**Kick-off memo: electronic repeating dispenser pipette**

Laboratory staff fill long rows of tubes and plates with equal portions. We need a rechargeable hand instrument that fills a syringe-type tip once and gives it out portion by portion. It is a premium product: accuracy and comfort come before cost.

**Tips (given).** Sizes 0.1 to 12.5 mL share one coupling end:
- Flange 22 mm by 4.5 mm.
- Piston collar 6 mm by 3 mm on a 4 mm neck, its top 13 mm above the flange when empty.
- Piston rod up to 12.5 mm.
- A 6 mm ring round the neck codes the size. Its lower edge lies at one of ten heights, 0.5 mm apart, the highest 2.5 mm above the flange.
- Full contents take 50 mm of piston travel, at up to 30 N.

**Targets**
- At least 5,000 steps in a full tip; smallest portion 1 µL.
- Half as much piston force again in reserve.
- A full tip drawn in 8 s.
- A filled tip holds its volume at rest without draining the battery.
- Tip size recognised by the instrument, however the tip is turned.
- Tip pushed on with 20 N at most, and dropped without being touched.
- Portions released by one finger, without changing grip, at 5 N at most.
- Volume and speed set and read on the instrument, with gloves.
- At most 250 g, 225 mm tall and 65 mm across; grip at most 50 mm through.
- Four hours of routine work on a charge. Charging by USB-C plug, and without contacts on a stand that will be shaped to suit. Battery changed without tools, the bay opening at 15 N at most.
- Used at 15 to 40 °C, splashed with sample, wiped with 70% ethanol, never autoclaved.

**Making.** We are a laboratory instrument maker and will build 8,000 a year. Assembly is by hand at benches with small presses and jigs. There is money for one tool per different part, and none for automatic assembly.

## Design

## What the tip asks of the drive

Heights are measured from the foot, along the tip's axis.

- **Travel.** The tip needs 50 mm. I add 1 mm at the top to take up play after filling and 2 mm at the bottom that is discarded: 53 mm. A further 3.2 mm below home is kept for ejection.
- **Thrust.** 30 N with half in reserve is 45 N.
- **Resolution.** A 1 mm lead and 200 steps a turn give 5 µm, or 10,000 steps over 50 mm. In a 0.1 mL tip, 1 µL is 0.5 mm, or 100 steps.
- **Holding.** On a Tr4 x 1 thread the lead angle is atan(1 / (π × 3.5)) = 5.2°. The friction angle is about 8.8° when greased, so the thread locks without current.
- **Torque.** 45 N × 1.75 mm × tan(5.2° + 8.8°) = 20 N mm while running.

## Where the screw goes, and who pushes the piston

| Question | Option | Worked at the limits | Result |
|---|---|---|---|
| Drive | Rotor is the nut; the screw rises through the motor | Screw top reaches 168 mm, inside the head | Chosen |
| Drive | Turning screw on the axis, nut in the carriage | The carriage needs 53 mm of free bore under its nut. The 74 g motor rises at least as far, which lifts the centre of mass by 74 × 53 / 266 = 15 mm | Top-heavy |
| Drive | Screw beside the piston | Offset at least 6.25 + 2 = 8.3 mm; 30 N × 8.3 / 16.8 mm of guide = 15 N on each guide end | Drag and tilt under load |
| Thrust | Pawl standing on the collar, tripped near home | Rigid while metering, out of the way for ejection | Chosen |
| Thrust | Spring over the collar, yielding below home | It needs over 30 N of preload, which also loads the tip's flange while its hooks must open | Costs most of the motor's force |
| Tip code | Ten sensors | Ten must fit within 4.5 mm of height | No room |
| Tip code | One light beam, with motor steps as the ruler | Codes lie 100 steps apart | Chosen |

## Holding a tip and letting it go

Two flange levers reach 1.2 mm under the flange. Their pivots stand over the middle of the bearing face, so load does not swing them open. An abutment above the flange is pressed down by two springs of 2.16 N/mm. With the tip latched they press 2 × 2.16 × 3.5 = 15 N, which keeps the flange on its hooks while dispensing. A pull of more than 15 N when filling lifts it 0.1 mm, to the abutment's stop. Each hook carries (30 + 15.1) / 2 = 22.6 N at the full 30 N, and I size it for 25 N. With the reserve in use it carries (45 + 15.1) / 2 = 30 N. If a blocked tip stalls the motor, its holding torque of 32 N mm presses with 32 / (1.75 × 0.25) = 73 N, and each hook carries (73 + 15.1) / 2 = 44 N. The lever's leg, 7 by 2.15 mm with its middle 1.8 mm outside the load, then sees 44 × 1.8 / (7 × 2.15² / 6) + 44 / (7 × 2.15) = 18 MPa. Acetal yields at about 60 MPa, 3.3 times as much, but this sum leaves out the notch at the hook's inner corner. That corner is drawn sharp and must get a radius before the levers can be said to survive a stall.

Two smaller levers in the carriage catch under the piston's collar and pull it when filling. The pawl pushes it when dispensing. Its foot, 1.3 by 1.8 mm, sees 30 / 2.34 = 13 MPa on average.

In the last 2 mm above home a ledge on the chassis leans the pawl off the collar. The drive then runs 3.2 mm below home. The carriage's nose wedges the flange levers apart, the tails of the piston levers land on the flange levers' hubs, and the tip drops. Ejection therefore needs no second drive.

Two 3 mm rods stop the carriage and screw from turning. With 22 N mm of torque and the rods 11 mm apart, each takes 2 N.

## Filling the grip and the head

The socket, stroke and motor stack up to 139.5 mm. The screw needs the space above, so the head is built round it: display and main board in front, battery and charging coil behind. A closed tube on the battery holder keeps wires off the moving screw.

A touch display with a lit area of 36.7 by 49 mm serves for settings and leans back 6.5°. Keys would need more openings to seal. The portion button sits on the rear at 116 mm, under the index finger. A foam ring seals round its switch.

## Twelve moulds and what they ask

At 8,000 a year moulding pays for every shaped plastic piece. Both flange levers are the same part, and so are both piston levers, so one tool serves each pair.

| Pieces | Material | Process | What it asks |
|---|---|---|---|
| Front and rear shell, battery cover | PC | Injection moulding | 2 mm walls, draft away from the seam, slides for mouth, USB opening, prongs and grip grooves |
| Step button, battery holder, light guides | PC | Injection moulding | Draft; a slide for the holder's tube; a polished mould for the guides |
| Chassis | PBT-GF30 | Injection moulding | Channel open to the front, slides from both ends; upper rod seats reamed |
| Carriage, abutment, levers, pawl | Acetal | Injection moulding | Gates off sliding faces; guide bores reamed |
| Lead screw | Stainless steel 304 | Cold heading, thread rolling, cross drilling | A 6 mm foot, run-out before it |
| Springs | Stainless steel 304 | Coiling | Closed ends |
| Cover glass | Soda-lime glass | Cutting, edge grinding, chemical strengthening, printing | Rounded corners, sunk 0.25 mm below the rim |
| Sealing tape, clear bond; button seal | PET, acrylic adhesive; foam | Die cutting | Plain outlines |
| Two boards | FR4 | Etching, soldering, varnishing | Plugs and optics kept bare |

Acetal slides well on steel. Glass-filled PBT keeps the socket and motor plate stiffly in line.

## What comes from catalogues

- NEMA 8 double-stack motor with threaded rotor, 22 N mm running.
- Ground rods, pins and screws.
- Display, sealed switch, charging receiver.
- A 3.7 V, 1,000 mAh pack with its own protection.

The chassis gets coiled spring pins, because solid ones could crack filled PBT. The rods are bonded for the same reason.

## Building into the front shell

1. Laminate display, clear bond, tape and glass. Stick them into the front shell and screw in the main board.
2. Bond the light guides into the chassis. Pin levers and pawl into the carriage and put it in through the open front.
3. Wind the screw into the motor, lower both, and fasten the motor from below. Set the cross pin through holes in the chassis sides.
4. Add abutment, flange levers, springs and pins. Slide in and bond the rods, then screw on the handle board.
5. Screw this unit into the front shell and connect it.
6. Fit button, coil and battery holder to the rear shell. Close with four screws, then add pack and cover.

## Check against the memo

- **Tip travel:** met, 50 mm metered. The nut keeps its full 10 mm of thread at both ends.
- **Widest piston rod:** missed by 0.05 mm. Its radius is 12.5 / 2 = 6.25 mm, but the trip ledge and the handle board's lower boss stand 6.2 mm behind the axis. Both must be set farther back, with room for play, and the pawl's horn matched to the ledge.
- **Steps and smallest portion:** met, 10,000 steps; 1 µL is 100 steps. Delivered accuracy is to be tested by weighing.
- **Force reserve:** met by the motor while metering: 22 / (1.75 × 0.25) = 50 N, 1.7 times the load. The flange hooks are not shown to hold the reserve until their inner corner has its radius. In the discarded last 2 mm, leaning the loaded pawl takes an estimated 45 N, which asks for 45 × 1.5 = 67.5 N. At full speed the motor gives only 1.1 times the 45 N, and at 2 mm/s about 66 N, or 1.47 times. The controller therefore runs this stretch at 1 mm/s when emptying. Filling does not load the pawl and keeps its 8 mm/s. Midway between 66 N at 2 mm/s and 73 N at standstill, the motor then gives about (66 + 73) / 2 = 69.5 N, or 1.54 times. That is only 3% more than the 67.5 N asked, and on estimates, so the reserve is not shown here. The stretch takes 2 s instead of 0.25 s. The pawl's force and the motor's are to be measured. If the pawl takes over 69.5 / 1.5 = 46 N, the stretch must run slower still. Even close to standstill the motor gives no more than 73 N, so if the pawl takes over 73 / 1.5 = 49 N, it must be made to lean more easily.
- **Filling time:** met, 53 / 8 mm/s = 6.6 s.
- **Holding at rest:** met, the thread locks itself.
- **Tip recognition:** the ring is round, so turning does not matter; the optics are to be tested.
- **Tip on:** met, 2 × 2.16 × 3.6 = 15.5 N, plus under 1 N of rubbing.
- **Tip off untouched:** the motor opens all four hooks; that a wet tip then drops is to be tested.
- **Portion button:** about 4 N estimated over 1 mm; to be tested.
- **Settings with gloves:** to be tested on the touch panel.
- **Mass:** missed, 266 g. The longer motor that gives the thrust weighs 74 g with its rotor, and I keep it. The missing 16 g must come out of the shells' 2 mm walls; how thin they can go is to be worked out, as stiffness and drop strength suffer.
- **Size:** met, 201 mm tall, 50 by 56 mm at the head, grip about 37 by 42 mm.
- **Running time:** 3.7 Wh / 0.8 W = 4.6 h; the mean draw is an estimate to be tested.
- **Charging:** both ways provided; the coil's coupling is to be tested with the stand.
- **Battery bay:** no tools; about 10 N estimated, to be tested.
- **Splashes, ethanol and temperature:** to be tested. The ledge under the glass narrows to under 1 mm at the lower corners of the display well; if it leaks there, it must be widened. Solvents that attack PC must be kept off.
- **Making:** met, one tool per different part and hand assembly.
- **Cost:** not costed.

Two weak spots remain. There is no encoder, so lost steps show only when the carriage passes its home sensor, and portions may be wrong until then. Whether the motor driver can detect a stall reliably, or an encoder must be added, is to be worked out before release. The glass may break in a fall, and its splinters could cut the user. Plain soda-lime glass would break most easily, so it is bought chemically strengthened, at a higher price. It is still to be drop tested in the shell; if splinters come loose, it needs a protective film.

## Weight still to come off

The model that follows still has the 2 mm walls. They must be thinned before release.

design.py (build123d, millimetres) builds the pieces and their assembly, and ends with product, the parts list, where each made piece names the folder of its shop programs. Its other words: bodies: what moves as one, the first standing still; joins: how the copies of a body hold; joints: a tree, each at 0 in the pose drawn; after: joints that move first; holds_by: the pair that keeps a setting, or hand, or load; loose: taken away before the rest moves; stops: copies that meet at the end of a range; couples: gears, screws, belts and cables; followers: pushed along until they touch; springs: their two ends; cables: drawn only; order: each copy with the way it comes from, and how far; show: about six seconds of the product at work; stands: false if it is held, hung or bolted down; comes_out: pulls right out; along: threaded on before the wire is fixed; prop: only held or worked on; bends: pressed aside as the other moves; limbs: a latch, tab or flap that bends as part of its piece; yearly: how many are made in a year; spec: the ratings, loads, sizes and flows of such a product; harnesses: wires and cables with their ends, holds and runs, cut to length. Part 1 of 2:

FILE: design.py
"""Electronic repeating dispenser pipette. The tip's axis is z, the screen faces -y, the carriage stands at home."""
import math
from functools import cache

from build123d import *


# Housing. Guide rows: z, half width, widest line y, front y, rear y, fullness of front and of rear (0.41 round, 1 square).
ROWS = [
    (0, 17.2, -2, -19.3, 19.1, 0.62, 0.66),
    (0.4, 18.3, -2, -20.4, 20.2, 0.62, 0.66),
    (3, 18.3, -2, -20.4, 20.2, 0.62, 0.66),
    (38, 18.8, -2, -21, 20.9, 0.62, 0.66),
    (75, 17.7, -2, -20.2, 20.3, 0.62, 0.66),
    (100, 16.7, -2, -19.3, 19.9, 0.62, 0.68),
    (113, 17.2, -2, -19.8, 20.8, 0.66, 0.73),
    (123, 19.2, -2.5, -23, 22.8, 0.82, 0.8),
    (128, 21.7, -7.5, -28.5, 23.8, 0.95, 0.81),
    (131.5, 23.9, -15, -34, 24.4, 0.95, 0.8),
    (136, 25, -20, -38, 24.6, 0.95, 0.79),
    (145, 25, -19, -38, 25.4, 0.95, 0.79),
    (163, 25, -17, -36, 24.4, 0.95, 0.78),
    (190, 25, -13.9, -33, 18, 0.95, 0.76),
    (197, 25, -13.1, -32, 14, 0.95, 0.75),
    (199.7, 23.2, -12.8, -32, 9, 0.95, 0.75),
    (200.6, 16, -12.7, -32, 2, 0.95, 0.75),
    (201, 7, -12.6, -32, -5, 0.95, 0.75),
]
HEIGHT = ROWS[-1][0]
WALL, DRAFT, SHUT_OFF = 2, 2, 3.5
ROOF_FALL = (0.03, 0.1)  # slope of the roof to the front and to the rear
SEAM_BACK, LIP, LIP_PLAY = 0.5, 1.2, 0.1
FOOT, FOOT_CORNER, FOOT_DRAFT = 2, 4.5, 0.6
LEAN, FACE_Y, FACE_Z, RIM_R = 6.5, -27, 166, 0.8
DECK_Y, DECK_Z, DECK_FALL, COVER_GAP, COVER_TRAVEL = -14.3, 181.2, 5, 0.2, 20
ARROW_Y, ARROW_Z, ARROW_PITCH, ARROW_RIBS, ARROW_W, ARROW_DEEP = -10, 188.2, 1.2, (7.6, 5.6, 3.6, 1.6), 0.6, 0.3

# Display
GLASS_OUTLINE = [(-22.7, -32.8, 3.5), (0, -33.8, 300), (22.7, -32.8, 3.5), (22.7, 32.2, 3.5), (0, 33.7, 220), (-22.7, 32.2, 3.5)]
GLASS_T, GLASS_SUNK, GLASS_PLAY, TAPE_T = 1.1, 0.25, 0.2, 0.25
LIT, SCREEN_UP = (36.7, 49), -0.8
SCREEN, BOND = ((LIT[0] + more, LIT[1] + more) for more in (0.5, 0.3))  # the mask's window, and the clear adhesive in it
MODULE, MODULE_BROW = (40.5, 57, 3.2), 2  # a narrow-border module with its touch panel, 2 over the lit area and 6 under it
MODULE_UP = SCREEN_UP + LIT[1] / 2 + MODULE_BROW - MODULE[1] / 2
WELL_SIZE, WELL_UP = (MODULE[0] + 0.4, MODULE[1] + 3.2), MODULE_UP + 1.4
LEDGE = GLASS_SUNK + GLASS_T + TAPE_T
WELL, WELL_FLOOR = LEDGE + MODULE[2] + 0.25, 1.5
FLEX_Z, FLEX_SLOT = 140.5, (12, 2.4)
BROW_Y, BROW_Z, BROW_POCKET = -20.3, 197, (30, 1.7)  # cores out the wall over the display

# Tapping screws of 2.2, the boards, lugs and prongs
SCREW_L, LONG_SCREW_L, PILOT, CLEAR, BOSS_D, HEAD_ROOM, EAR_T = 6.5, 9.5, 1.75, 2.4, 4.6, 4.8, 2
LONG_PILOT = LONG_SCREW_L - EAR_T + 0.7
BOARD_T, MAIN_Y, HANDLE_Y = 1.2, -13.5, 12
MAIN_HALF, MAIN_TOP_HALF, MAIN_Z, FLEX_NOTCH = 21.3, 14.5, (140, 176, 191), (14, 3)
MAIN_SCREWS = [(x, z) for x in (-18, 18) for z in (143.5, 170)]
BOARD_RIBS = [(-7, 186), (7, 186)]
HANDLE_HALF, HANDLE_Z = 9, (10.3, 139.7)
HANDLE_SCREWS, SHELL_SCREWS, POST_TOP, POST_HOLE = [(0, 30.5), (4.5, 94)], [(0, 39), (0, 83)], 16, 5.6
CHASSIS_SCREWS = [(-16.5, 137), (16.5, 137)]
LUG_SCREWS, LUG_Y, LUG_WEB = [(-18.3, 187), (18.3, 187)], -8.5, (14, 15.8, 12.5)
PRONG_W, PRONG_Z, PRONG_PLAY, BARB, PRONG_RAIL = 2.2, (181.4, 184), 0.15, 0.8, (1, 1.1, 12)
USB_Y, USB_Z, USB_SOCKET, USB_OPENING = MAIN_Y + BOARD_T + 1.6, 154, (3.6, 9.3), (7, 13)  # holes for a USB-C socket of 8.94 x 3.26 and a plug body of 12.35 x 6.5
USB_FLOOR, USB_MOUTH = (MAIN_HALF + 0.2, 23.05), 22.7

# Pack, coil, step button, sensors and the plugs' pins
PACK, PACK_Y, PACK_Z, PACK_PLAY, PULL_TAB = (25, 9, 40), 4.4, 145, 0.3, (10, 0.3, 8)
HOLDER_WALL, HOLDER_TOP, TONGUE_W, TONGUE_BARB, HOLDER_SCREWS = 1.3, 170.5, 6, 0.6, [(-17, 160), (17, 160)]
GUARD_BORE, GUARD_Z = 6, 140.3
PACK_RIB_X = PACK[0] / 2 - 1.2
HOLDER_Y = PACK_Y - PACK_PLAY - HOLDER_WALL
COIL_D, COIL_T, COIL_Y, COIL_Z, COIL_RINGS = 19, 1.4, 20.4, 153, (18.4, 12.4, 6.4)
BUTTON, BUTTON_Y, BUTTON_Z, BUTTON_TOP, BUTTON_TAB, BUTTON_GAP = (13, 18), 17.8, 116, 23.8, (5, 3, 1.1), 0.25
SWITCH, SWITCH_H, SWITCH_STROKE, ACTUATOR_L = (6.5, 6, 2.6), 5.1, 0.75, 3
BUTTON_TRAVEL, ACTUATOR_Y = BUTTON_GAP + SWITCH_STROKE, HANDLE_Y + BOARD_T + SWITCH_H
SEAL, SEAL_HOLE, SEAL_Y = (18, 25, 5), (8, 13, 2.5), BUTTON_Y - BUTTON_TAB[2]
BEAM_Y, BEAM_Z, LIGHT_X, LIGHT_W, LIGHT_HEAD = 2.5, 13.2, 7.3, 1.6, (10.2, 11)  # the beam passes the piston's neck and is cut by its code ring
HOME_X, HOME_Z, HOME_WINDOW, FLAG, FLAG_Y = 5.4, 31, (4.2, 6.6), (3.6, 8), 9.8
MOTOR_PLUG, HANDLE_PLUG = ["B1", "B2", "A2", "A1"], ["+3V3", "LAMPS", "STEP", "HOME", "CODE", "GND"]
DISPLAY_PLUG = ["GND", "+3V3", "CS", "SCK", "DC", "MOSI", "RESET", "GND", "TOUCH", "SCL", "SDA", "LED_A", "LED_K", "GND"]

# Tip socket, for dispenser tips with a flange of 22 x 4.5, a piston collar of 6 x 3 over a neck of 4, and a piston rod of 12.5 at most.
# The size code is a ring of 6 on the neck, whose lower edge lies at one of ten heights 0.5 apart, the highest 2.5 over the flange
FLANGE_D, FLANGE_T, COLLAR_D, COLLAR_T, NECK_D, HEAD_HIGH = 22, 4.5, 6, 3, 4, 13
BORE_D, SPIGOT_D, RING_D, RING_TOP = FLANGE_D + 0.3, 26, 29, 8.5
HOOK_Z, HOOK_OVER, HEEL, RAMP_ANGLE = 5.5, 1.2, (7.45, 16.45), 30
CATCH_PLAY = 0.3  # at home the piston hooks snap in this far under the collar
CATCH_Z = HOOK_Z + FLANGE_T + HEAD_HIGH - COLLAR_T - CATCH_PLAY
ABUTMENT_T, ABUTMENT_BORE, ABUTMENT_GUIDE, ABUTMENT_SPRINGS = 2, 13, 12, [(6.3, -7.8), (-6.3, -7.8)]
ABUTMENT_LIFT = HOOK_Z + FLANGE_T + 0.1 - RING_TOP  # a latched flange holds the abutment 0.1 under its stop
ABUTMENT_TOP = RING_TOP + ABUTMENT_T
CHEEK_LOW = ABUTMENT_TOP + ABUTMENT_LIFT
PIN_D, PIN_L, KNURL, PIN_RUN, SPRING_PIN_RUN, STOP_HOLE = 1.5, 10, (1.6, 2), 1.65, 1.75, 2.6
FLANGE_PIVOT, FLANGE_STOP, FLANGE_LEVER_W, FLANGE_HUB, FLANGE_SPRING_X, FLANGE_SWING = (10.4, 23.3), (11.2, 15.4), 7, 2, 13.3, 7.6
PISTON_PIVOT, PISTON_LEVER_W, PISTON_HUB, PISTON_SPRING_X, PISTON_TAIL, PISTON_SWING = (2.6, 27.8), 3.2, 1.5, 8, (8.3, -1, 1.2), 14
PISTON_STOP = (6.8, PISTON_PIVOT[1] + PISTON_TAIL[1] - PIN_D / 2)
SMALL_SPRING = dict(wire=0.35, outer=3, active_coils=10, free_length=12, fitted_length=9)
SPRING_L, PEG_D, PEG_L = SMALL_SPRING["fitted_length"], 2, 1.5
ABUTMENT_SPRING = dict(wire=0.45, outer=3.2, active_coils=8, free_length=11, fitted_length=SPRING_L)

TIP_BORE, TIP_EDGE_R, PISTON_ROD_D, PISTON_SUNK, CODE_HIGH, CODE_T, FLANGE_SPREAD = 11.3, 0.3, 11, 2, 0.5, 1.5, 2.3
TIP_OUT, TIP_LATCHED, TIP_STOPPED = FLANGE_T + HEAD_HIGH, -HOOK_Z, FLANGE_T - RING_TOP - ABUTMENT_LIFT

# Drive. Of the stroke, the top 1 takes up the backlash after a fill, 50 are metered, and the last 2 empty the tip
STROKE, RESIDUAL, OVERTRAVEL, THREAD_D, LEAD = 53, 2, 3.2, 4, 1
RODS, ROD_D, ROD_SEAT, ROD_L, GUIDE_D = [(-5.5, -12.8), (5.5, -12.8)], 3, 3.03, 100, 5.8
ROD_Z, KEEPER_GAP = FOOT + 0.2, 3  # the rods stand on the foot, under ribs of the front shell
RAIL_IN, RAIL_OUT, RAIL_Y, RAIL_CORNER, SPINE_TOP, BOSS_Y = 11.6, 13.3, 6, (3.7, 3.3), 131, 6.2
CHEEK_X, CHEEK_TOP, SOCKET_REAR, SLOT_HALF = 8.55, 25.8, 8.6, FLANGE_LEVER_W / 2 + 0.2
MOTOR_Z, PLATE_T, MOTOR_HOLE = 101.5, 2.8, 2.4
PLATE_Z = MOTOR_Z - PLATE_T
MOTOR_W, MOTOR_L, MOTOR_PILOT, MOTOR_TAP_L, ROTOR_D, NUT_L = 20, 38, (15, 1.5), 2.5, 8, 10  # NEMA 8 face
MOTOR_TAPS = [(x, y) for x in (8, -8) for y in (-8, 8)]
MOTOR_SCREWS = MOTOR_TAPS[::3]
NOSE, NOSE_Z, NOSE_R, FUNNEL, BODY_HALF, SHOULDER_Z, ROOF_Z, BODY_TOP, TOWER_D = (16.6, 10.8), 17.5, 1, 1.7, 10.8, CHEEK_TOP + OVERTRAVEL, 31, 32.5, 9.8
GUIDE_BORE, GUIDE_L = ROD_D + 0.1, PLATE_Z + 0.1 - STROKE - SHOULDER_Z
SCREW_Z, SCREW_FOOT, SCREW_LENGTH, SCREW_RUNOUT, CROSS_HOLE = 43, (6, 3.5), 72, 1.5, 1.55
SCREW_BLANK = THREAD_D - 0.65 * LEAD
CROSS_PIN_Z, PUNCH_HOLE = SCREW_Z + SCREW_FOOT[1] / 2, 3

# Thrust pawl. It stands upright on the piston's collar, so that the screw pushes the piston through no spring.
# Only under RESIDUAL does its horn meet the trip ledge: it then leans, slips off the collar just over home, and leaves the overtravel free
PAWL_Z, PAWL_W, PAWL_FRONT, PAWL_FOOT, PAWL_GAP, PAWL_HOME, PAWL_SWING, PAWL_SPRING_Y = 40.5, 1.8, -1.1, (0, 1.3), 0.15, 12.3, 16, -7.3
PAWL_L, PAWL_SPRING_Z = PAWL_Z - (CATCH_Z + COLLAR_T + PAWL_GAP), PAWL_Z - 1
HORN, HORN_R, HORN_W, HORN_ROOT, HORN_BACK, THROAT_R = (7.1, 4), 0.4, 3.4, (2, -1.6), BOSS_Y - 0.3, 1.6
TRIP, TRIP_R, TRIP_MEETS = (3, 4), 0.4, 3.2  # the ledge's edge meets the horn's throat when it stands TRIP_MEETS over the pivot
TRIP_Z = PAWL_Z + TRIP_MEETS + RESIDUAL

UP = (Align.CENTER, Align.CENTER, Align.MIN)
FACE = Plane((0, FACE_Y, FACE_Z), x_dir=(1, 0, 0), z_dir=(0, -math.cos(math.radians(LEAN)), math.sin(math.radians(LEAN))))
DECK = Plane((0, DECK_Y, DECK_Z), x_dir=(1, 0, 0), z_dir=(0, math.sin(math.radians(DECK_FALL)), math.cos(math.radians(DECK_FALL))))
SEAM_Y = ROWS[0][2] + SEAM_BACK
FLOOR = Plane((0, SEAM_Y + FOOT_CORNER, FOOT), x_dir=(1, 0, 0), z_dir=(0, math.tan(math.radians(FOOT_DRAFT)), 1))


def tan(degrees):
    return math.tan(math.radians(degrees))


def upright(y):
    """The plane at y, with product x and z as its axes. It faces the front."""
    return Plane.XZ.offset(-y)


def rearward(y, z=0):
    """The place at y whose own z points to the rear, and whose own y points up."""
    return Plane((0, y, z), x_dir=(-1, 0, 0), z_dir=(0, 1, 0)).location


def pins(plane, places, d, length, taper=0, mode=Mode.ADD):
    """Round bosses or holes in the part being built."""
    with BuildSketch(plane) as discs:
        with Locations(*places):
            Circle(d / 2)
    extrude(discs.sketch, length, taper=taper, mode=mode)


def pads(plane, places, size, length, taper=0, mode=Mode.ADD):
    """Oblong ribs, pads or pockets in the part being built."""
    with BuildSketch(plane) as oblongs:
        with Locations(*places):
            Rectangle(*size)
    extrude(oblongs.sketch, length, taper=taper, mode=mode)


def both_sides(x, y):
    return [(-x, y), (x, y)]


def spans(points):
    """The quadratic arcs of the smooth curve that these points guide."""
    joints = [points[0], *((a + b) / 2 for a, b in zip(points[1:-2], points[2:-1])), points[-1]]
    return list(zip(joints, points[1:-1], joints[1:]))


def section(z, half, widest, front, rear, *fullness):
    """Guide points of the four quarters of the housing's section. Both halves lean in from the widest line."""
    return [[Vector(side * x, widest + f * (end - widest), z - fall * (z / HEIGHT) ** 8 * f * abs(end - widest))
             for x, f in ((half, 0), (half - min(tan(DRAFT) * abs(end - widest), half * (1 - k)), k), (half * k, 1), (0, 1))]
            for end, k, fall in zip((front, rear), fullness, ROOF_FALL) for side in (1, -1)]


def inset(column, wall):
    """One column of the rows as points (z, size), moved square to itself by wall."""
    line = [Vector(row[0], row[column]) for row in ROWS[2:]]
    normals = [Vector((b - a).Y, (a - b).X).normalized() for a, b in zip(line, line[1:])]
    return [p + (m + n) * wall / (1 + m.dot(n)) for p, m, n in zip(line, normals[:1] + normals, normals + normals[-1:])]


def size_at(line, z):
    a, b = next((pair for pair in zip(line, line[1:]) if z < pair[1].X), line[-2:])
    return a.Y + (b.Y - a.Y) * min((z - a.X) / (b.X - a.X), 1)


@cache
def body(wall=0, shift=0):
    """The housing as one smooth solid, or the room inside a wall, with its widest line moved back by shift."""
    rows = ROWS
    if wall:
        columns = [inset(2, 0), inset(3, -wall), inset(4, wall), inset(5, 0), inset(6, 0)]
        rows = [[p.X, p.Y, *(size_at(line, p.X) for line in columns)] for p in inset(1, wall)]
        rows[0][0] = FOOT / 2
    nets = list(zip(*(section(z, half, widest + shift, *rest) for z, half, widest, *rest in rows)))
    skin = [Face.make_bezier_surface(patch) for net in nets for patch in zip(*map(spans, zip(*net)))]
    ends = [Face(Wire([Edge.make_bezier(*a[k]), Edge.make_bezier(*b[k]), Edge.make_line(a[k][0], b[k][0])])) for a, b in (nets[:2], nets[2:]) for k in (0, -1)]
    return Solid(Shell(skin + ends)).fix()


@cache
def ahead(shift=0, low=None):
    """All that lies in front of the seam, moved back by shift: with the foot, or from the height low upward."""
    start = Vector(SEAM_Y + shift, FOOT + FOOT_CORNER if low is None else low)
    seam = [start, *(Vector(row[2] + SEAM_BACK + shift, row[0]) for row in ROWS[5:12])]
    seam.append(seam[-1] + Vector(tan(LEAN), 1) * 100)
    with BuildPart() as part:
        with BuildSketch(Plane.YZ):
            with BuildLine():
                for arc in spans(seam):
                    Bezier(*arc)
                if low is None:
                    corner = Vector(SEAM_Y + FOOT_CORNER, FOOT)
                    RadiusArc(start, corner, -1.2 * FOOT_CORNER)
                    Polyline(corner, corner + Vector(1, -tan(FOOT_DRAFT)) * 40, (40, -40), (-80, -40), (-80, seam[-1].Y), seam[-1])
                else:
                    Polyline(start, (-80, low), (-80, seam[-1].Y), seam[-1])
            make_face()
        extrude(amount=70, both=True)
    return part.part


def rounded(corners):
    """A face through corners (x, y, radius)."""
    with BuildSketch() as outline:
        Polygon(*(c[:2] for c in corners), align=None)
        for x, y, radius in corners:
            fillet(outline.vertices().sort_by_distance((x, y, 0))[0], radius)
    return outline.sketch


def lip_room():
    return body(WALL / 2 - LIP_PLAY / 2) & ahead(LIP + LIP_PLAY, FOOT + FOOT_CORNER + 1)


def make_front_shell():
    with BuildPart() as room:
        add(body(WALL, SEAM_BACK + LIP + 0.3))
        split(bisect_by=FLOOR)
        split(bisect_by=FACE.offset(-LEDGE - WELL_FLOOR), keep=Keep.BOTTOM)
        pads(FACE.offset(-WELL - WELL_FLOOR), [(0, WELL_UP + 10 - 1.7)], (70, WELL_SIZE[1] + 20), WELL, -LEAN - 1, Mode.SUBTRACT)
    with BuildPart() as bosses:
        for places, top in ((MAIN_SCREWS, MAIN_Y), (CHASSIS_SCREWS, -RAIL_Y), (LUG_SCREWS, LUG_Y)):
            pins(upright(top), places, BOSS_D, 25, -1)
        pads(upright(MAIN_Y), BOARD_RIBS, (1.2, 6), 10, -0.6)
        # a tongue closes the floor of the USB pocket in front of the socket
        pads(upright(USB_Y - USB_SOCKET[0] / 2), [(sum(USB_FLOOR) / 2, USB_Z)], (USB_FLOOR[1] - USB_FLOOR[0], USB_SOCKET[1] - 0.4), 14, -0.6)
        split(bisect_by=FACE.offset(-LEDGE - WELL_FLOOR / 2), keep=Keep.BOTTOM)
    with BuildPart() as keepers:  # ribs over the guide rods
        pads(upright(RODS[0][1] + ROD_D / 2), both_sides(RODS[1][0], ROD_Z + ROD_L + KEEPER_GAP + 2), (1.2, 4), 10, -0.6)
        add(body(WALL / 2), mode=Mode.INTERSECT)
    with BuildPart() as shell:
        add(body() & ahead())
        split(bisect_by=FACE, keep=Keep.BOTTOM)
        fillet(shell.faces().filter_by(FACE).sort_by(SortBy.AREA)[-1].edges(), RIM_R)
        lip = body(WALL / 2 + LIP_PLAY / 2) & ahead(LIP, FOOT + FOOT_CORNER + 1.2)
        add(lip.split(FACE.offset(-WELL), Keep.BOTTOM))
        add(room.part, mode=Mode.SUBTRACT)
        add(bosses.part)
        add(keepers.part)
        # recess for the glass, well for the display, slot for its flex
        with BuildSketch(FACE.offset(-LEDGE)):
            add(rounded(GLASS_OUTLINE))
            offset(amount=GLASS_PLAY)
        extrude(amount=LEDGE + 0.5, taper=-LEAN - 1, mode=Mode.SUBTRACT)
        pads(FACE.offset(-WELL), [(0, WELL_UP)], WELL_SIZE, WELL - LEDGE + 0.1, -LEAN - 1, Mode.SUBTRACT)
        pads(upright(MAIN_Y), [(0, FLEX_Z)], FLEX_SLOT, 13, mode=Mode.SUBTRACT)
        pads(upright(BROW_Y), [(0, BROW_Z)], BROW_POCKET, -5, -1, Mode.SUBTRACT)
        for places, top, depth in ((MAIN_SCREWS, MAIN_Y, 6.5), (CHASSIS_SCREWS, -RAIL_Y, LONG_PILOT), (LUG_SCREWS, LUG_Y, LONG_PILOT)):
            pins(upright(top), places, PILOT + 0.05, depth, 0.55, Mode.SUBTRACT)
        pins(upright(-RAIL_Y - LONG_PILOT), CHASSIS_SCREWS, 2.2, 20, -1, Mode.SUBTRACT)  # cored from the well, inside the seal
        pins(Plane.XY, [(0, 0)], SPIGOT_D + 0.2, FOOT + 1, mode=Mode.SUBTRACT)  # mouth
    return shell.part


def make_rear_shell():
    pack_rear = PACK_Y + PACK[1] + PACK_PLAY
    with BuildPart() as room:
        add(body(WALL))
        split(bisect_by=DECK.offset(-WALL), keep=Keep.BOTTOM)
        # screw wells, bosses for the holder, ribs behind the pack, seat and posts for the coil, collar of the button, floor of the USB pocket
        pins(upright(POST_TOP), SHELL_SCREWS, HEAD_ROOM + 2.6, -10, -1, Mode.SUBTRACT)
        pins(upright(HOLDER_Y + EAR_T), HOLDER_SCREWS, BOSS_D - 0.2, -20, -1, Mode.SUBTRACT)
        pads(upright(pack_rear), both_sides(PACK_RIB_X, PACK_Z + 15), (1.3, 26), -12, -0.6, Mode.SUBTRACT)
        for d in COIL_RINGS:
            pins(upright(COIL_Y), [(0, COIL_Z)], d, -5, -1, Mode.SUBTRACT)
            add(body(WALL) & Pos(0, 0, COIL_Z) * upright(COIL_Y).location * Cone(d / 2 - 1.2, d / 2 - 1.3, 5.2, rotation=(180, 0, 0), align=UP))
        pins(upright(COIL_Y - COIL_T), [Vector(0, COIL_Z) + Vector(COIL_D / 2 + 0.95, 0).rotate(Axis.Z, a) for a in (50, 130, 230, 310)], 1.5, -6, -1, Mode.SUBTRACT)
        with BuildSketch(upright(SEAL_Y)):
            with Locations((0, BUTTON_Z)):
                SlotOverall(SEAL[1] - 0.4, BUTTON[0] + 3.2, rotation=90)
        extrude(amount=-8, taper=-1, mode=Mode.SUBTRACT)
        pads(upright(USB_Y - USB_OPENING[0] / 2 - 1.2), [(USB_FLOOR[0] + 1.5, USB_Z)], (3, USB_OPENING[1] + 2.6), -28, -0.6, Mode.SUBTRACT)
    with BuildPart() as shell:
        add(body() - ahead())
        split(bisect_by=DECK, keep=Keep.BOTTOM)
        add(room.part, mode=Mode.SUBTRACT)
        add(lip_room(), mode=Mode.SUBTRACT)
        # openings in the deck for board and pack; lugs that take the upper screws; rails that hold the cover's prongs down
        pads(upright(LUG_Y), [(0, DECK_Z)], (2 * (ROWS[-5][1] - WALL - 0.4), 12), 10, -0.6, Mode.SUBTRACT)
        pads(upright(pack_rear), [(0, DECK_Z)], (PACK[0] + 2 * PACK_PLAY, 14), 25, -0.6, Mode.SUBTRACT)
        inner, outer, length = LUG_WEB
        lug_top, lug_edge = LUG_SCREWS[1][1] + BOSS_D / 2 + 0.3, LUG_SCREWS[1][0] + BOSS_D / 2 + 0.3
        lug_low, root = PRONG_Z[1] + PRONG_PLAY, DECK_Z - WALL
        pads(upright(LUG_Y), both_sides((inner + outer) / 2, (root + lug_top) / 2), (outer - inner, lug_top - root), -length, 0.6)
        pads(upright(LUG_Y), both_sides((inner + lug_edge) / 2, (lug_low + lug_top) / 2), (lug_edge - inner, lug_top - lug_low), -EAR_T)
        overhang, high, rail_l = PRONG_RAIL
        pads(upright(LUG_Y), both_sides(outer, lug_low + high / 2), (2 * overhang, high), -rail_l, 0.6)
        pins(upright(LUG_Y), LUG_SCREWS, CLEAR, -EAR_T, mode=Mode.SUBTRACT)
        pins(upright(POST_TOP), SHELL_SCREWS, CLEAR, -10, mode=Mode.SUBTRACT)
        pins(upright(POST_TOP + EAR_T), SHELL_SCREWS, HEAD_ROOM, -10, -1, Mode.SUBTRACT)
        pins(upright(HOLDER_Y + EAR_T), HOLDER_SCREWS, PILOT, -LONG_PILOT, mode=Mode.SUBTRACT)
        add(button_hole(), mode=Mode.SUBTRACT)
        add(usb_opening(), mode=Mode.SUBTRACT)
        with BuildSketch(Plane.YZ.offset(MAIN_HALF)):  # the socket slides into this notch as the shell closes
            with Locations((USB_Y + USB_SOCKET[0] / 2 - 5, USB_Z)):
                RectangleRounded(10, USB_SOCKET[1], 0.4)
        extrude(amount=USB_FLOOR[1] + 0.2 - MAIN_HALF, mode=Mode.SUBTRACT)
    return shell.part


def usb_opening():
    with BuildPart() as hole:
        with BuildSketch(Plane.YZ.offset(USB_FLOOR[1])):
            with Locations((USB_Y, USB_Z)):
                RectangleRounded(*USB_OPENING, 2)
        extrude(amount=30, taper=-1)
    return hole.part


def button_hole():
    with BuildPart() as hole:
        with BuildSketch(upright(SEAL_Y)):
            with Locations((0, BUTTON_Z)):
                SlotOverall(BUTTON[1] + 0.5, BUTTON[0] + 0.5, rotation=90)
        extrude(amount=-10, taper=1)
        pads(upright(BUTTON_Y), [(0, BUTTON_Z)], (BUTTON_TAB[0] + 0.4, BUTTON[1] + BUTTON_TAB[1] + 0.4), BUTTON_TAB[2])
    return hole.part


def make_cover():
    with BuildPart() as prongs:
        x, catch = LUG_WEB[1] + PRONG_PLAY, LUG_Y - 0.05
        with BuildSketch(Plane.XY.offset(PRONG_Z[0])):
            Polygon((x, 20), (x, catch + 0.15), (x - PRONG_PLAY - BARB, catch - 0.6), (x - PRONG_PLAY - BARB, catch - 1.1), (x + 0.4, catch - 3.4),
                    (x + PRONG_W, catch - 3.4), (x + PRONG_W + 0.4, 20), align=None)
            mirror(about=Plane.YZ)
        extrude(amount=5, dir=(0, 0, 1))
        split(bisect_by=Plane((0, LUG_Y, PRONG_Z[1]), z_dir=(0, -tan(0.6), 1)), keep=Keep.BOTTOM)
        pads(upright(PACK_Y), both_sides(PACK_RIB_X, PACK_Z + PACK[2] + 0.6 + 8), (1.2, 16), -16, -0.6)  # ribs over the pack
        add(body(WALL / 2), mode=Mode.INTERSECT)
    with BuildPart() as arrows:
        for k, length in enumerate(ARROW_RIBS):
            with Locations(Pos(0, ARROW_Y + k * ARROW_PITCH, ARROW_Z - k * ARROW_PITCH * tan(LEAN)) * Rot(-LEAN, 0, 0)):
                Box(60, ARROW_W, length)
        add(body(ARROW_DEEP), mode=Mode.SUBTRACT)
    with BuildPart() as cover:
        add(body() - ahead())
        split(bisect_by=DECK.offset(COVER_GAP))
        add(body(WALL), mode=Mode.SUBTRACT)
        add(lip_room(), mode=Mode.SUBTRACT)
        add(arrows.part, mode=Mode.SUBTRACT)
        add(prongs.part)
    return cover.part


def make_glass():
    with BuildPart() as glass:
        extrude(rounded(GLASS_OUTLINE), GLASS_T)
    return glass.part


def make_tape():
    with BuildPart() as tape:
        extrude(rounded(GLASS_OUTLINE), TAPE_T)
        pads(Plane.XY, [(0, SCREEN_UP)], SCREEN, TAPE_T, mode=Mode.SUBTRACT)
    return tape.part


def make_bond():
    """Clear adhesive that fills the tape's window, so that no air lies between glass and touch panel."""
    return make_block(*BOND, TAPE_T)


def make_button():
    """Its z points out of the housing. The foam seal holds its tabs against the shell, with its stem just off the switch."""
    high = BUTTON_TOP - BUTTON_Y
    with BuildPart() as button:
        with BuildSketch():
            SlotOverall(BUTTON[1], BUTTON[0], rotation=90)
        extrude(amount=high, taper=1)
        fillet(button.faces().sort_by(Axis.Z)[-1].edges(), 1.5)
        pads(Plane.XY, [(0, side * BUTTON[1] / 2) for side in (1, -1)], BUTTON_TAB[:2], -BUTTON_TAB[2])
        with BuildSketch():
            SlotOverall(BUTTON[1] - 2.8, BUTTON[0] - 2.8, rotation=90)
        extrude(amount=high - 1.6, taper=1, mode=Mode.SUBTRACT)
        pins(Plane.XY.offset(ACTUATOR_Y + BUTTON_GAP - BUTTON_Y), [(0, 0)], 2, BUTTON_TOP - ACTUATOR_Y - 1, -1)
    return button.part


def make_seal():
    """Closed-cell foam round the sealed switch, drawn free: the button's collar squeezes it on to the handle board."""
    with BuildPart() as seal:
        with BuildSketch():
            SlotOverall(SEAL[1], SEAL[0], rotation=90)
            RectangleRounded(*SEAL_HOLE, mode=Mode.SUBTRACT)
        extrude(amount=SEAL[2])
    return seal.part


def make_light_guide():
    """About the line of its lamp or sensor. Its mitred end turns the light across the tip's piston."""
    half, (neck, back) = LIGHT_W / 2, LIGHT_HEAD
    with BuildPart() as guide:
        with BuildSketch():
            Polygon((-half, BEAM_Y - half), (0.3 - half, BEAM_Y - half), (half, BEAM_Y + half - 0.3), (half, neck), (half + 0.8, neck), (half + 0.8, back), (-half, back), align=None)
        extrude(amount=half, both=True)
    return guide.part


def make_holder():
    """A tray for the pack, open to the rear and to the top, where a tongue clicks over the pack. A tube on its front keeps the wires off the lead screw."""
    wide, low, catch, floor = PACK[0] + 2 * PACK_PLAY, PACK_Z - HOLDER_WALL - 0.3, PACK_Z + PACK[2] + 0.2, HOLDER_Y + HOLDER_WALL
    with BuildPart() as holder:
        pads(upright(HOLDER_Y), [(0, (low + HOLDER_TOP) / 2)], (wide + 2 * HOLDER_WALL + 0.2, HOLDER_TOP - low), -PACK[1], 0.6)
        with BuildSketch(upright(HOLDER_Y)):
            with Locations((0, HOLDER_SCREWS[0][1])):
                SlotCenterToCenter(2 * HOLDER_SCREWS[1][0], BOSS_D + 1)
        extrude(amount=-EAR_T)
        pads(upright(floor), [(0, PACK_Z + PACK[2] / 2)], (wide, PACK[2]), -PACK[1], -0.6, Mode.SUBTRACT)
        with BuildSketch(Plane.YZ):
            Polygon((HOLDER_Y, HOLDER_TOP - 1), (floor, HOLDER_TOP - 1), (floor, catch - 0.4), (PACK_Y + TONGUE_BARB, catch + 0.5), (PACK_Y + TONGUE_BARB, catch + 1), (floor, catch + 3.5), (HOLDER_Y, catch + 3.5), align=None)
        extrude(amount=TONGUE_W / 2, both=True)
        pins(upright(HOLDER_Y), HOLDER_SCREWS, CLEAR, -EAR_T, mode=Mode.SUBTRACT)
        with BuildSketch(Plane.XY.offset(GUARD_Z)):
            Circle(GUARD_BORE / 2 + HOLDER_WALL)
            Rectangle(GUARD_BORE + 2 * HOLDER_WALL, floor, align=(Align.CENTER, Align.MIN))
            split(bisect_by=upright(floor))
        extrude(amount=HOLDER_TOP - 0.3 - GUARD_Z)
        pins(Plane.XY.offset(GUARD_Z), [(0, 0)], GUARD_BORE, HOLDER_TOP - 0.3 - HOLDER_WALL - GUARD_Z, 0.6, Mode.SUBTRACT)
    return holder.part


def channel(wall, front):
    """The chassis channel's section, wall inside its outer face, from y = front."""
    x, y, (wide, deep) = RAIL_OUT - wall, HANDLE_Y - wall, (size - 0.6 * wall for size in RAIL_CORNER)
    half = [(x + (-RAIL_Y - front) * tan(0.6), front), (x - (4.5 + RAIL_Y) * tan(0.6), 4.5), (x - 0.75, y - deep), (x - wide, y)]
    return half + [(-u, v) for u, v in half[::-1]]


def socket_room():
    """The room between the cheeks, shut at the rear against splashes. It widens downward."""
    half = [(CHEEK_X, -15), (CHEEK_X, RAIL_Y), (CHEEK_X - 2.2, SOCKET_REAR)]
    with BuildPart() as room:
        with BuildSketch(Plane.XY.offset(CHEEK_TOP)):
            Polygon(*half, *((-u, v) for u, v in half[::-1]), align=None)
        extrude(amount=CHEEK_LOW - CHEEK_TOP, taper=-0.55)
    return room.part


def lever_slots():
    """The room of the flange levers and their springs, which opens downward."""
    with BuildPart() as slots:
        pads(Plane.XY.offset(FLANGE_PIVOT[1] + FLANGE_HUB + SPRING_L), both_sides(12, 0), (8, 2 * SLOT_HALF - 0.25), -40, -0.55)
    return slots.part


def over_ring():
    """The room over the socket's ring, which widens to the rear for draft."""
    with BuildPart() as room:
        pads(upright(-RAIL_Y), [(0, RING_TOP + 1)], (60, 2), -35, -0.6)
    return room.part


def make_chassis(drilled=True):
    wall, pad_z = RAIL_OUT - RAIL_IN, FLANGE_PIVOT[1] + FLANGE_HUB + SPRING_L
    lug_z, ear_z = ABUTMENT_TOP + SPRING_L, CHASSIS_SCREWS[0][1]
    plate_under = Plane((0, 0, PLATE_Z), z_dir=(0, tan(0.6), 1))
    with BuildPart() as room:
        with BuildSketch(Plane.XY.offset(CHEEK_TOP)):
            Polygon(*channel(wall, -20), align=None)
        extrude(amount=MOTOR_Z - CHEEK_TOP)
        split(bisect_by=plate_under, keep=Keep.BOTTOM)
    with BuildPart() as apron:
        front = RODS[0][1] - GUIDE_D / 2 + 0.1
        with BuildSketch(Plane.XY.offset(PLATE_Z)):
            half = [(RAIL_IN, -RAIL_Y), (RAIL_IN - 0.8, -10.5), (7.4, front + 0.7), (5.8, front)]
            Polygon(*half[::-1], *((-u, v) for u, v in half), align=None)
        extrude(amount=PLATE_T)
        split(bisect_by=plate_under)
    with BuildPart() as ring:
        pins(Plane.XY.offset(FOOT + 0.5), [(0, 0)], SPIGOT_D, -FOOT - 0.3)
        pins(Plane.XY.offset(RING_TOP), [(0, 0)], RING_D, FOOT + 0.5 - RING_TOP, 1)
        pins(Plane.XY.offset(RING_TOP), RODS, GUIDE_D, FOOT + 0.5 - RING_TOP, 1)
        add(over_ring(), mode=Mode.SUBTRACT)
    with BuildPart() as trip:
        pads(upright(BOSS_Y), [(0, TRIP_Z - TRIP[1] / 2)], TRIP, BOSS_Y - HANDLE_Y + wall, -0.6)
        fillet(trip.faces().sort_by(Axis.Y)[0].edges().sort_by(Axis.Z)[-1], TRIP_R)
    with BuildPart() as chassis:
        # channel and motor plate
        with BuildSketch(Plane.XY.offset(ear_z + 3)):
            Polygon(*channel(0, -RAIL_Y), align=None)
        extrude(amount=ear_z + 3.3 - RING_TOP, dir=(0, 0, -1))
        add(room.part, mode=Mode.SUBTRACT)
        with BuildSketch(Plane.XY.offset(MOTOR_Z)):
            Polygon(*channel(wall, -20), align=None)
        extrude(amount=45, taper=-0.55, mode=Mode.SUBTRACT)
        pads(upright(0), [(0, SPINE_TOP + 10)], (30, 20), -15, -1, Mode.SUBTRACT)
        add(apron.part)
        pins(Plane.XY.offset(MOTOR_Z), [(0, 0)], MOTOR_PILOT[0] + 0.1, -PLATE_T - 0.2, mode=Mode.SUBTRACT)
        pins(Plane.XY.offset(MOTOR_Z), MOTOR_SCREWS, MOTOR_HOLE, -PLATE_T - 0.2, mode=Mode.SUBTRACT)
        pads(upright(-RAIL_Y), both_sides(RAIL_IN + 4.2, ear_z), (7.2, 6), -EAR_T)
        pins(upright(-RAIL_Y), CHASSIS_SCREWS, CLEAR, -EAR_T, mode=Mode.SUBTRACT)
        # posts for the rear shell, bosses for the handle board, trip ledge for the pawl, window for the home sensor
        pins(upright(POST_TOP), SHELL_SCREWS, BOSS_D, POST_TOP - HANDLE_Y, -1)
        pins(upright(BOSS_Y), HANDLE_SCREWS, BOSS_D, BOSS_Y - HANDLE_Y + wall, -1)
        add(trip.part)
        pins(upright(RAIL_Y), SHELL_SCREWS + HANDLE_SCREWS, PILOT, -11, mode=Mode.SUBTRACT)
        pads(upright(HANDLE_Y - wall), [(HOME_X, HOME_Z)], HOME_WINDOW, -wall, mode=Mode.SUBTRACT)
        # tip socket: cheeks, ring, spigot and bore
        pads(upright(0), [(0, CHEEK_LOW / 2)], (BORE_D + 0.1, CHEEK_LOW), RAIL_Y, mode=Mode.SUBTRACT)
        add(socket_room(), mode=Mode.SUBTRACT)
        add(ring.part)
        pins(Plane.XY.offset(CHEEK_LOW), [(0, 0)], BORE_D, -CHEEK_LOW, -0.55, Mode.SUBTRACT)
        pins(Plane.XY.offset(1.4), [(0, 0)], BORE_D, -1.4, -35, Mode.SUBTRACT)
        # from the rear: cored corners, and pockets and windows for the light guides
        pads(upright(RAIL_Y), both_sides(CHEEK_X + 4.3, (CHEEK_LOW + CHEEK_TOP) / 2), (6, CHEEK_TOP - CHEEK_LOW - 3), -7, -1, Mode.SUBTRACT)
        pads(upright(LIGHT_HEAD[0]), both_sides(LIGHT_X + 1.9, BEAM_Z), (6, 4), -3, -1, Mode.SUBTRACT)
        pads(upright(LIGHT_HEAD[0]), both_sides(LIGHT_X, BEAM_Z), (LIGHT_W + 0.08, LIGHT_W + 0.08), 5, mode=Mode.SUBTRACT)
        # seats and pegs of the springs
        pads(upright(-RAIL_Y), both_sides(FLANGE_SPRING_X, pad_z + 1.2), (2 * (FLANGE_SPRING_X - RAIL_IN), 2.4), -RAIL_Y - 2, 0.6)
        add(lever_slots(), mode=Mode.SUBTRACT)
        pins(Plane.XY.offset(pad_z - PEG_L), both_sides(FLANGE_SPRING_X, 0), PEG_D, PEG_L + 1)
        pads(upright(-RAIL_Y), both_sides(ABUTMENT_SPRINGS[0][0] + 1.7, lug_z + 1.2), (7, 2.4), 3.6)
        pins(Plane.XY.offset(lug_z), ABUTMENT_SPRINGS, PEG_D, -PEG_L)
        pins(upright(-RAIL_Y), both_sides(*FLANGE_PIVOT) + both_sides(*FLANGE_STOP), PIN_D, -2 * RAIL_Y, mode=Mode.SUBTRACT)
        pins(Plane.XY, RODS, ROD_D + 0.05, RING_TOP + 1, mode=Mode.SUBTRACT)
        if drilled:  # the rods' upper seats, and holes for the punch and anvil that set the screw's cross pin
            pins(Plane.XY.offset(MOTOR_Z), RODS, ROD_SEAT, -PLATE_T, mode=Mode.SUBTRACT)
            pins(Plane.YZ.offset(-RAIL_OUT), [(0, CROSS_PIN_Z)], PUNCH_HOLE, 2 * RAIL_OUT, mode=Mode.SUBTRACT)
    return chassis.part


def pawl_slot():
    """The pawl's room in the carriage, open to the rear, where it widens for the horn. The step at its front stops the pawl upright."""
    with BuildPart() as slot:
        top = SCREW_Z + SCREW_FOOT[1] + 0.5
        for front, low, wide in ((PAWL_FRONT, CATCH_Z + COLLAR_T - 0.5, PAWL_W), (-TOWER_D / 2, PAWL_Z - 2, PAWL_W), (0, PAWL_Z - 2, HORN_W)):
            pads(upright(front), [(0, (low + top) / 2)], (wide + 0.2 + (front + TOWER_D / 2) * 2 * tan(0.55), top - low), front - FLAG_Y - 2, -0.55)
    return slot.part


def make_carriage(drilled=True):
    top, pocket_top = SCREW_Z + SCREW_FOOT[1], PISTON_PIVOT[1] + PISTON_TAIL[2] + SPRING_L
    shoulder, pocket, spring_seat = Plane.XY.offset(SHOULDER_Z), COLLAR_D + 0.3, PAWL_SPRING_Z - SPRING_L
    with BuildPart() as carriage:
        pads(Plane.XY.offset(NOSE_Z), [(0, 0)], NOSE, SHOULDER_Z - NOSE_Z, -0.55)
        fillet(carriage.faces().sort_by(Axis.Z)[0].edges().filter_by(Axis.Y), NOSE_R)
        pads(shoulder, [(0, 0)], (2 * BODY_HALF, NOSE[1] + 0.22), BODY_TOP - SHOULDER_Z, 0.6)
        pins(shoulder, [(0, 0)], TOWER_D, top - SHOULDER_Z, 0.6)
        pins(shoulder, both_sides(PISTON_SPRING_X, 0), 5.5, pocket_top + 1.2 - SHOULDER_Z, 0.9)
        pads(shoulder, [(0, 0)], (2 * PISTON_SPRING_X, 2.6), pocket_top - SHOULDER_Z, 0.9)
        pins(shoulder, RODS, GUIDE_D, GUIDE_L, 0.9)
        for x, y in RODS:
            root = Vector(0.5 * x, 0.2 * y)
            arm = Vector(x, y) - root
            with BuildSketch(shoulder):
                with Locations(root + arm / 2):
                    Rectangle(arm.length, 2, rotation=math.degrees(math.atan2(arm.Y, arm.X)))
            extrude(amount=SCREW_Z - SHOULDER_Z, taper=0.6)
        # seat of the pawl's spring; flag that the home sensor sees from RESIDUAL downward and nowhere else
        pads(shoulder, [(0, PAWL_SPRING_Y)], (8, 4), spring_seat - SHOULDER_Z)
        pins(Plane.XY.offset(spring_seat), [(0, PAWL_SPRING_Y)], PEG_D, PEG_L)
        pads(shoulder, [(HOME_X, (FLAG_Y + 4.5) / 2)], (FLAG[0], FLAG_Y - 4.5), FLAG[1], 0.6)
        # piston pocket with its funnel, lever slot, spring pockets, seat of the screw's foot, pawl slot
        pins(Plane.XY.offset(PISTON_PIVOT[1] - 1), [(0, 0)], pocket, -10, -0.6, Mode.SUBTRACT)
        pins(Plane.XY.offset(NOSE_Z + FUNNEL), [(0, 0)], pocket, -FUNNEL, -45, Mode.SUBTRACT)
        pads(Plane.XY.offset(ROOF_Z), [(0, 0)], (30, PISTON_LEVER_W + 0.3), -14, -0.55, Mode.SUBTRACT)
        pins(Plane.XY.offset(pocket_top), both_sides(PISTON_SPRING_X, 0), SMALL_SPRING["outer"] + 0.25, ROOF_Z - pocket_top, -0.8, Mode.SUBTRACT)
        pins(Plane.XY.offset(BODY_TOP), [(0, 0)], SCREW_FOOT[0] - 1.4, top - BODY_TOP, -0.6, Mode.SUBTRACT)
        pins(Plane.XY.offset(SCREW_Z - 0.05), [(0, 0)], SCREW_FOOT[0] + 0.15, SCREW_FOOT[1] + 1, -0.6, Mode.SUBTRACT)
        add(pawl_slot(), mode=Mode.SUBTRACT)
        pins(upright(-RAIL_Y), [*both_sides(*PISTON_PIVOT), *both_sides(*PISTON_STOP)], PIN_D, -2 * RAIL_Y, mode=Mode.SUBTRACT)
        if drilled:
            pins(shoulder, RODS, GUIDE_BORE, GUIDE_L, mode=Mode.SUBTRACT)
            pins(Plane.YZ.offset(-RAIL_Y), [(0, PAWL_Z), (0, CROSS_PIN_Z)], PIN_D, 2 * RAIL_Y, mode=Mode.SUBTRACT)
    return carriage.part


def make_abutment():
    with BuildPart() as abutment:
        with BuildSketch():
            Circle(FLANGE_D / 2)
            with Locations(*ABUTMENT_SPRINGS):
                Circle(2.6)
            with Locations((0, RODS[0][1] + 2.5)):
                Rectangle(2 * RODS[1][0] + GUIDE_D, 5)
            with Locations(*RODS):
                Circle(GUIDE_D / 2)
            Circle(ABUTMENT_BORE / 2, mode=Mode.SUBTRACT)
        extrude(amount=ABUTMENT_T)
        pins(Plane.XY.offset(ABUTMENT_T), RODS, GUIDE_D - 0.2, ABUTMENT_GUIDE - ABUTMENT_T, 1)
        pins(Plane.XY.offset(ABUTMENT_T), ABUTMENT_SPRINGS, PEG_D, PEG_L)
        pins(Plane.XY, RODS, GUIDE_BORE, ABUTMENT_GUIDE, mode=Mode.SUBTRACT)
    return abutment.part


def make_flange_lever():
    """About its pivot, which stands over the hook. The carriage's nose runs down the ramp on its inner edge."""
    x0, z0 = FLANGE_PIVOT
    leg, tip, back, cam, sole = BORE_D / 2, FLANGE_D / 2 - HOOK_OVER, RAIL_OUT, NOSE[0] / 2 + 0.3, CHEEK_LOW + 0.6
    edge = [(cam, z0), (cam, HEEL[1] + (cam - HEEL[0]) / tan(RAMP_ANGLE)), HEEL, (HEEL[0], HEEL[1] - 0.6), (cam - 0.1, HEEL[1] - 2), (cam - 0.1, sole), (leg, sole),
            (leg, HOOK_Z), (tip, HOOK_Z), (tip, HOOK_Z - 0.5), (leg + 0.1, 2.7), (back - 0.7, 2.7), (back, HOOK_Z), (back, 15), (back - 1, 18),
            (back - 1, z0 - 1.5), (FLANGE_SPRING_X + 1.6, z0), (FLANGE_SPRING_X + 1.6, z0 + FLANGE_HUB), (x0, z0 + FLANGE_HUB)]
    with BuildPart() as lever:
        with BuildSketch(Plane.XZ):
            Polygon(*((x - x0, z - z0) for x, z in edge), align=None)
            with Locations((0, 0.2)):
                Circle(FLANGE_HUB - 0.2)
            Circle(SPRING_PIN_RUN / 2, mode=Mode.SUBTRACT)
            with Locations((FLANGE_STOP[0] - x0 - (STOP_HOLE - PIN_D) / 2, FLANGE_STOP[1] - z0)):
                Circle(STOP_HOLE / 2, mode=Mode.SUBTRACT)
        extrude(amount=FLANGE_LEVER_W / 2, both=True)
        pins(Plane.XY.offset(FLANGE_HUB), [(FLANGE_SPRING_X - x0, 0)], PEG_D, PEG_L)
    return lever.part


def make_piston_lever():
    """About its pivot, which stands over the hook's bearing face. Its tail lands on the flange lever's hub in the overtravel."""
    x0, z0 = PISTON_PIVOT
    leg, tip, back, hook, low = COLLAR_D / 2 + 0.3 - x0, NECK_D / 2 + 0.1 - x0, 5.6 - x0, CATCH_Z - z0, NOSE_Z + 0.1 - z0
    reach, under, over = PISTON_TAIL
    with BuildPart() as lever:
        with BuildSketch(Plane.XZ) as outline:
            Polygon((leg, hook), (tip, hook), (tip, hook - 0.4), (leg + 0.2, low), (back - 0.8, low), (back, hook), (back, under), (reach, under), (reach, over - 0.8), (reach - 1.3, over), (leg, over), align=None)
            Circle(PISTON_HUB)
            for corner, radius in (((leg, hook), 0.3), ((leg, -PISTON_HUB), 0.8), ((back, under), 0.4)):
                fillet(outline.vertices().sort_by_distance((*corner, 0))[0], radius)
            Circle(PIN_RUN / 2, mode=Mode.SUBTRACT)
        extrude(amount=PISTON_LEVER_W / 2, both=True)
    return lever.part


def make_pawl():
    """About its pivot, leaning as it does at home: a strut, a wider horn to the rear, and a tail to the front for its spring.
    The horn's throat is a cam: steep at first, where the loaded foot is hardest to move, and flat at the end."""
    (toe, heel), (y, z), seat = PAWL_FOOT, HORN, PAWL_SPRING_Z - PAWL_Z
    nape, haunch, throat = (3.9, 1.1), (3.8, -2.6), (HORN_BACK, z - HORN_R - THROAT_R)
    with BuildSketch() as side:
        with BuildLine():
            Polyline((y, z + HORN_R), (4.8, 4.8), nape, (PAWL_FRONT, nape[1]), (PAWL_FRONT, -10), (toe, -PAWL_L), (heel, -PAWL_L), haunch, (HORN_BACK, -1.2), throat)
            RadiusArc(throat, (y, z - HORN_R), THROAT_R)
            ThreePointArc((y, z - HORN_R), (y + HORN_R, z), (y, z + HORN_R))
        make_face()
        for corner, radius in ((nape, 1), (haunch, 3)):
            fillet(side.vertices().sort_by_distance((*corner, 0))[0], radius)
    with BuildPart() as pawl:
        with BuildSketch(Plane.YZ):
            add(side.sketch, rotation=PAWL_HOME)
            Rectangle(1.7 - PAWL_SPRING_Y, -2 * seat, align=(Align.MAX, Align.CENTER))
            Circle(1.9)
            Circle(PIN_RUN / 2, mode=Mode.SUBTRACT)
        extrude(amount=PAWL_W / 2, both=True)
        with BuildSketch(Plane.YZ.rotated((PAWL_HOME, 0, 0))):
            add(side.sketch)
            with Locations(HORN_ROOT):
                Rectangle(10, 10, align=Align.MIN, mode=Mode.INTERSECT)
        extrude(amount=HORN_W / 2, both=True)
        pins(Plane.XY.offset(seat), [(0, PAWL_SPRING_Y)], PAWL_W - 0.1, -PEG_L)
    return pawl.part


def make_lead_screw():
    with BuildPart() as screw:
        Cylinder(SCREW_FOOT[0] / 2, SCREW_FOOT[1], align=UP)
        chamfer(screw.edges().sort_by(Axis.Z)[0], 0.3)
        Cylinder(SCREW_BLANK / 2, SCREW_LENGTH, align=UP)
        pins(Plane.XY.offset(SCREW_LENGTH), [(0, 0)], THREAD_D, SCREW_FOOT[1] + SCREW_RUNOUT - SCREW_LENGTH)
        pins(Plane.YZ.offset(-RAIL_Y), [(0, SCREW_FOOT[1] / 2)], CROSS_HOLE, 2 * RAIL_Y, mode=Mode.SUBTRACT)
    return screw.part


def make_spring(wire, outer, fitted_length, **_):
    with BuildPart() as spring:
        Cylinder(outer / 2, fitted_length, align=UP)
        Cylinder(outer / 2 - wire, fitted_length, align=UP, mode=Mode.SUBTRACT)
    return spring.part


def make_small_spring():
    return make_spring(**SMALL_SPRING)

def make_abutment_spring():
    return make_spring(**ABUTMENT_SPRING)


def main_board_outline():
    low, step, top = MAIN_Z
    half = [(FLEX_NOTCH[0] / 2, low + FLEX_NOTCH[1], 1), (FLEX_NOTCH[0] / 2, low, 1), (MAIN_HALF, low, 1.5), (MAIN_HALF, step, 1.5), (MAIN_TOP_HALF, step, 1.5), (MAIN_TOP_HALF, top, 1.5)]
    return rounded(half + [(-x, z, r) for x, z, r in half[::-1]])


def handle_board_outline():
    low, top = HANDLE_Z
    return rounded([(-HANDLE_HALF, low, 1.5), (HANDLE_HALF, low, 1.5), (HANDLE_HALF, top, 1.5), (-HANDLE_HALF, top, 1.5)])


def make_main_board():
    with BuildPart() as board:
        extrude(main_board_outline(), BOARD_T)
        pins(Plane.XY, MAIN_SCREWS, CLEAR, BOARD_T, mode=Mode.SUBTRACT)
    return board.part


def make_handle_board():
    with BuildPart() as board:
        extrude(handle_board_outline(), BOARD_T)
        pins(Plane.XY, [(-x, z) for x, z in HANDLE_SCREWS], CLEAR, BOARD_T, mode=Mode.SUBTRACT)
        pins(Plane.XY, SHELL_SCREWS, POST_HOLE, BOARD_T, mode=Mode.SUBTRACT)
    return board.part


# Bought parts

def make_motor():
    with BuildPart() as motor:
        Box(MOTOR_W, MOTOR_W, MOTOR_L, align=UP)
        chamfer(motor.edges().filter_by(Axis.Z), 1.6)
        pins(Plane.XY, [(0, 0)], MOTOR_PILOT[0], -MOTOR_PILOT[1])
        pins(Plane.XY, MOTOR_TAPS, 2, MOTOR_TAP_L + 0.5, mode=Mode.SUBTRACT)
        pins(Plane.XY.offset(MOTOR_L), [(0, 0)], ROTOR_D + 0.1, -MOTOR_L - MOTOR_PILOT[1], mode=Mode.SUBTRACT)
    return motor.part


def make_rotor():
    with BuildPart() as rotor:
        Cylinder(ROTOR_D / 2, MOTOR_L, align=UP)
        Cylinder(THREAD_D / 2, NUT_L, align=UP, mode=Mode.SUBTRACT)
        pins(Plane.XY.offset(NUT_L), [(0, 0)], THREAD_D + 1, MOTOR_L, mode=Mode.SUBTRACT)
    return rotor.part


def make_block(*size):
    with BuildPart() as block:
        Box(*size, align=UP)
    return block.part


def make_pack():
    with BuildPart() as pack:
        Box(*PACK, align=UP)
        pads(Plane.XY.offset(PACK[2]), [(-3, 0)], PULL_TAB[:2], PULL_TAB[2])
    return pack.part


def make_disc(d, length, edge=0):
    with BuildPart() as disc:
        Cylinder(d / 2, length, align=UP)
        if edge:
            chamfer(disc.edges().filter_by(GeomType.CIRCLE), edge)
    return disc.part


def make_spring_pin():
    with BuildPart() as pin:
        add(make_disc(PIN_D, 2 * RAIL_Y, 0.1))
        pins(Plane.XY, [(0, 0)], 0.6 * PIN_D, 2 * RAIL_Y, mode=Mode.SUBTRACT)
    return pin.part


def make_knurled_pin():
    with BuildPart() as pin:
        add(make_disc(PIN_D, PIN_L, 0.15))
        add(make_disc(*KNURL, 0.15))
    return pin.part


def make_switch():
    with BuildPart() as switch:
        Box(*SWITCH, align=UP)
        pins(Plane.XY.offset(SWITCH_H - SWITCH_STROKE - ACTUATOR_L), [(0, 0)], 3.1, SWITCH[2], mode=Mode.SUBTRACT)
    return switch.part


def make_tip_cylinder():
    with BuildPart() as cylinder:  # its flange, without the barrel below
        Cylinder(FLANGE_D / 2, FLANGE_T, align=UP)
        fillet(cylinder.edges().sort_by(Axis.Z)[-1], TIP_EDGE_R)
        Cylinder(TIP_BORE / 2, FLANGE_T, align=UP, mode=Mode.SUBTRACT)
    return cylinder.part
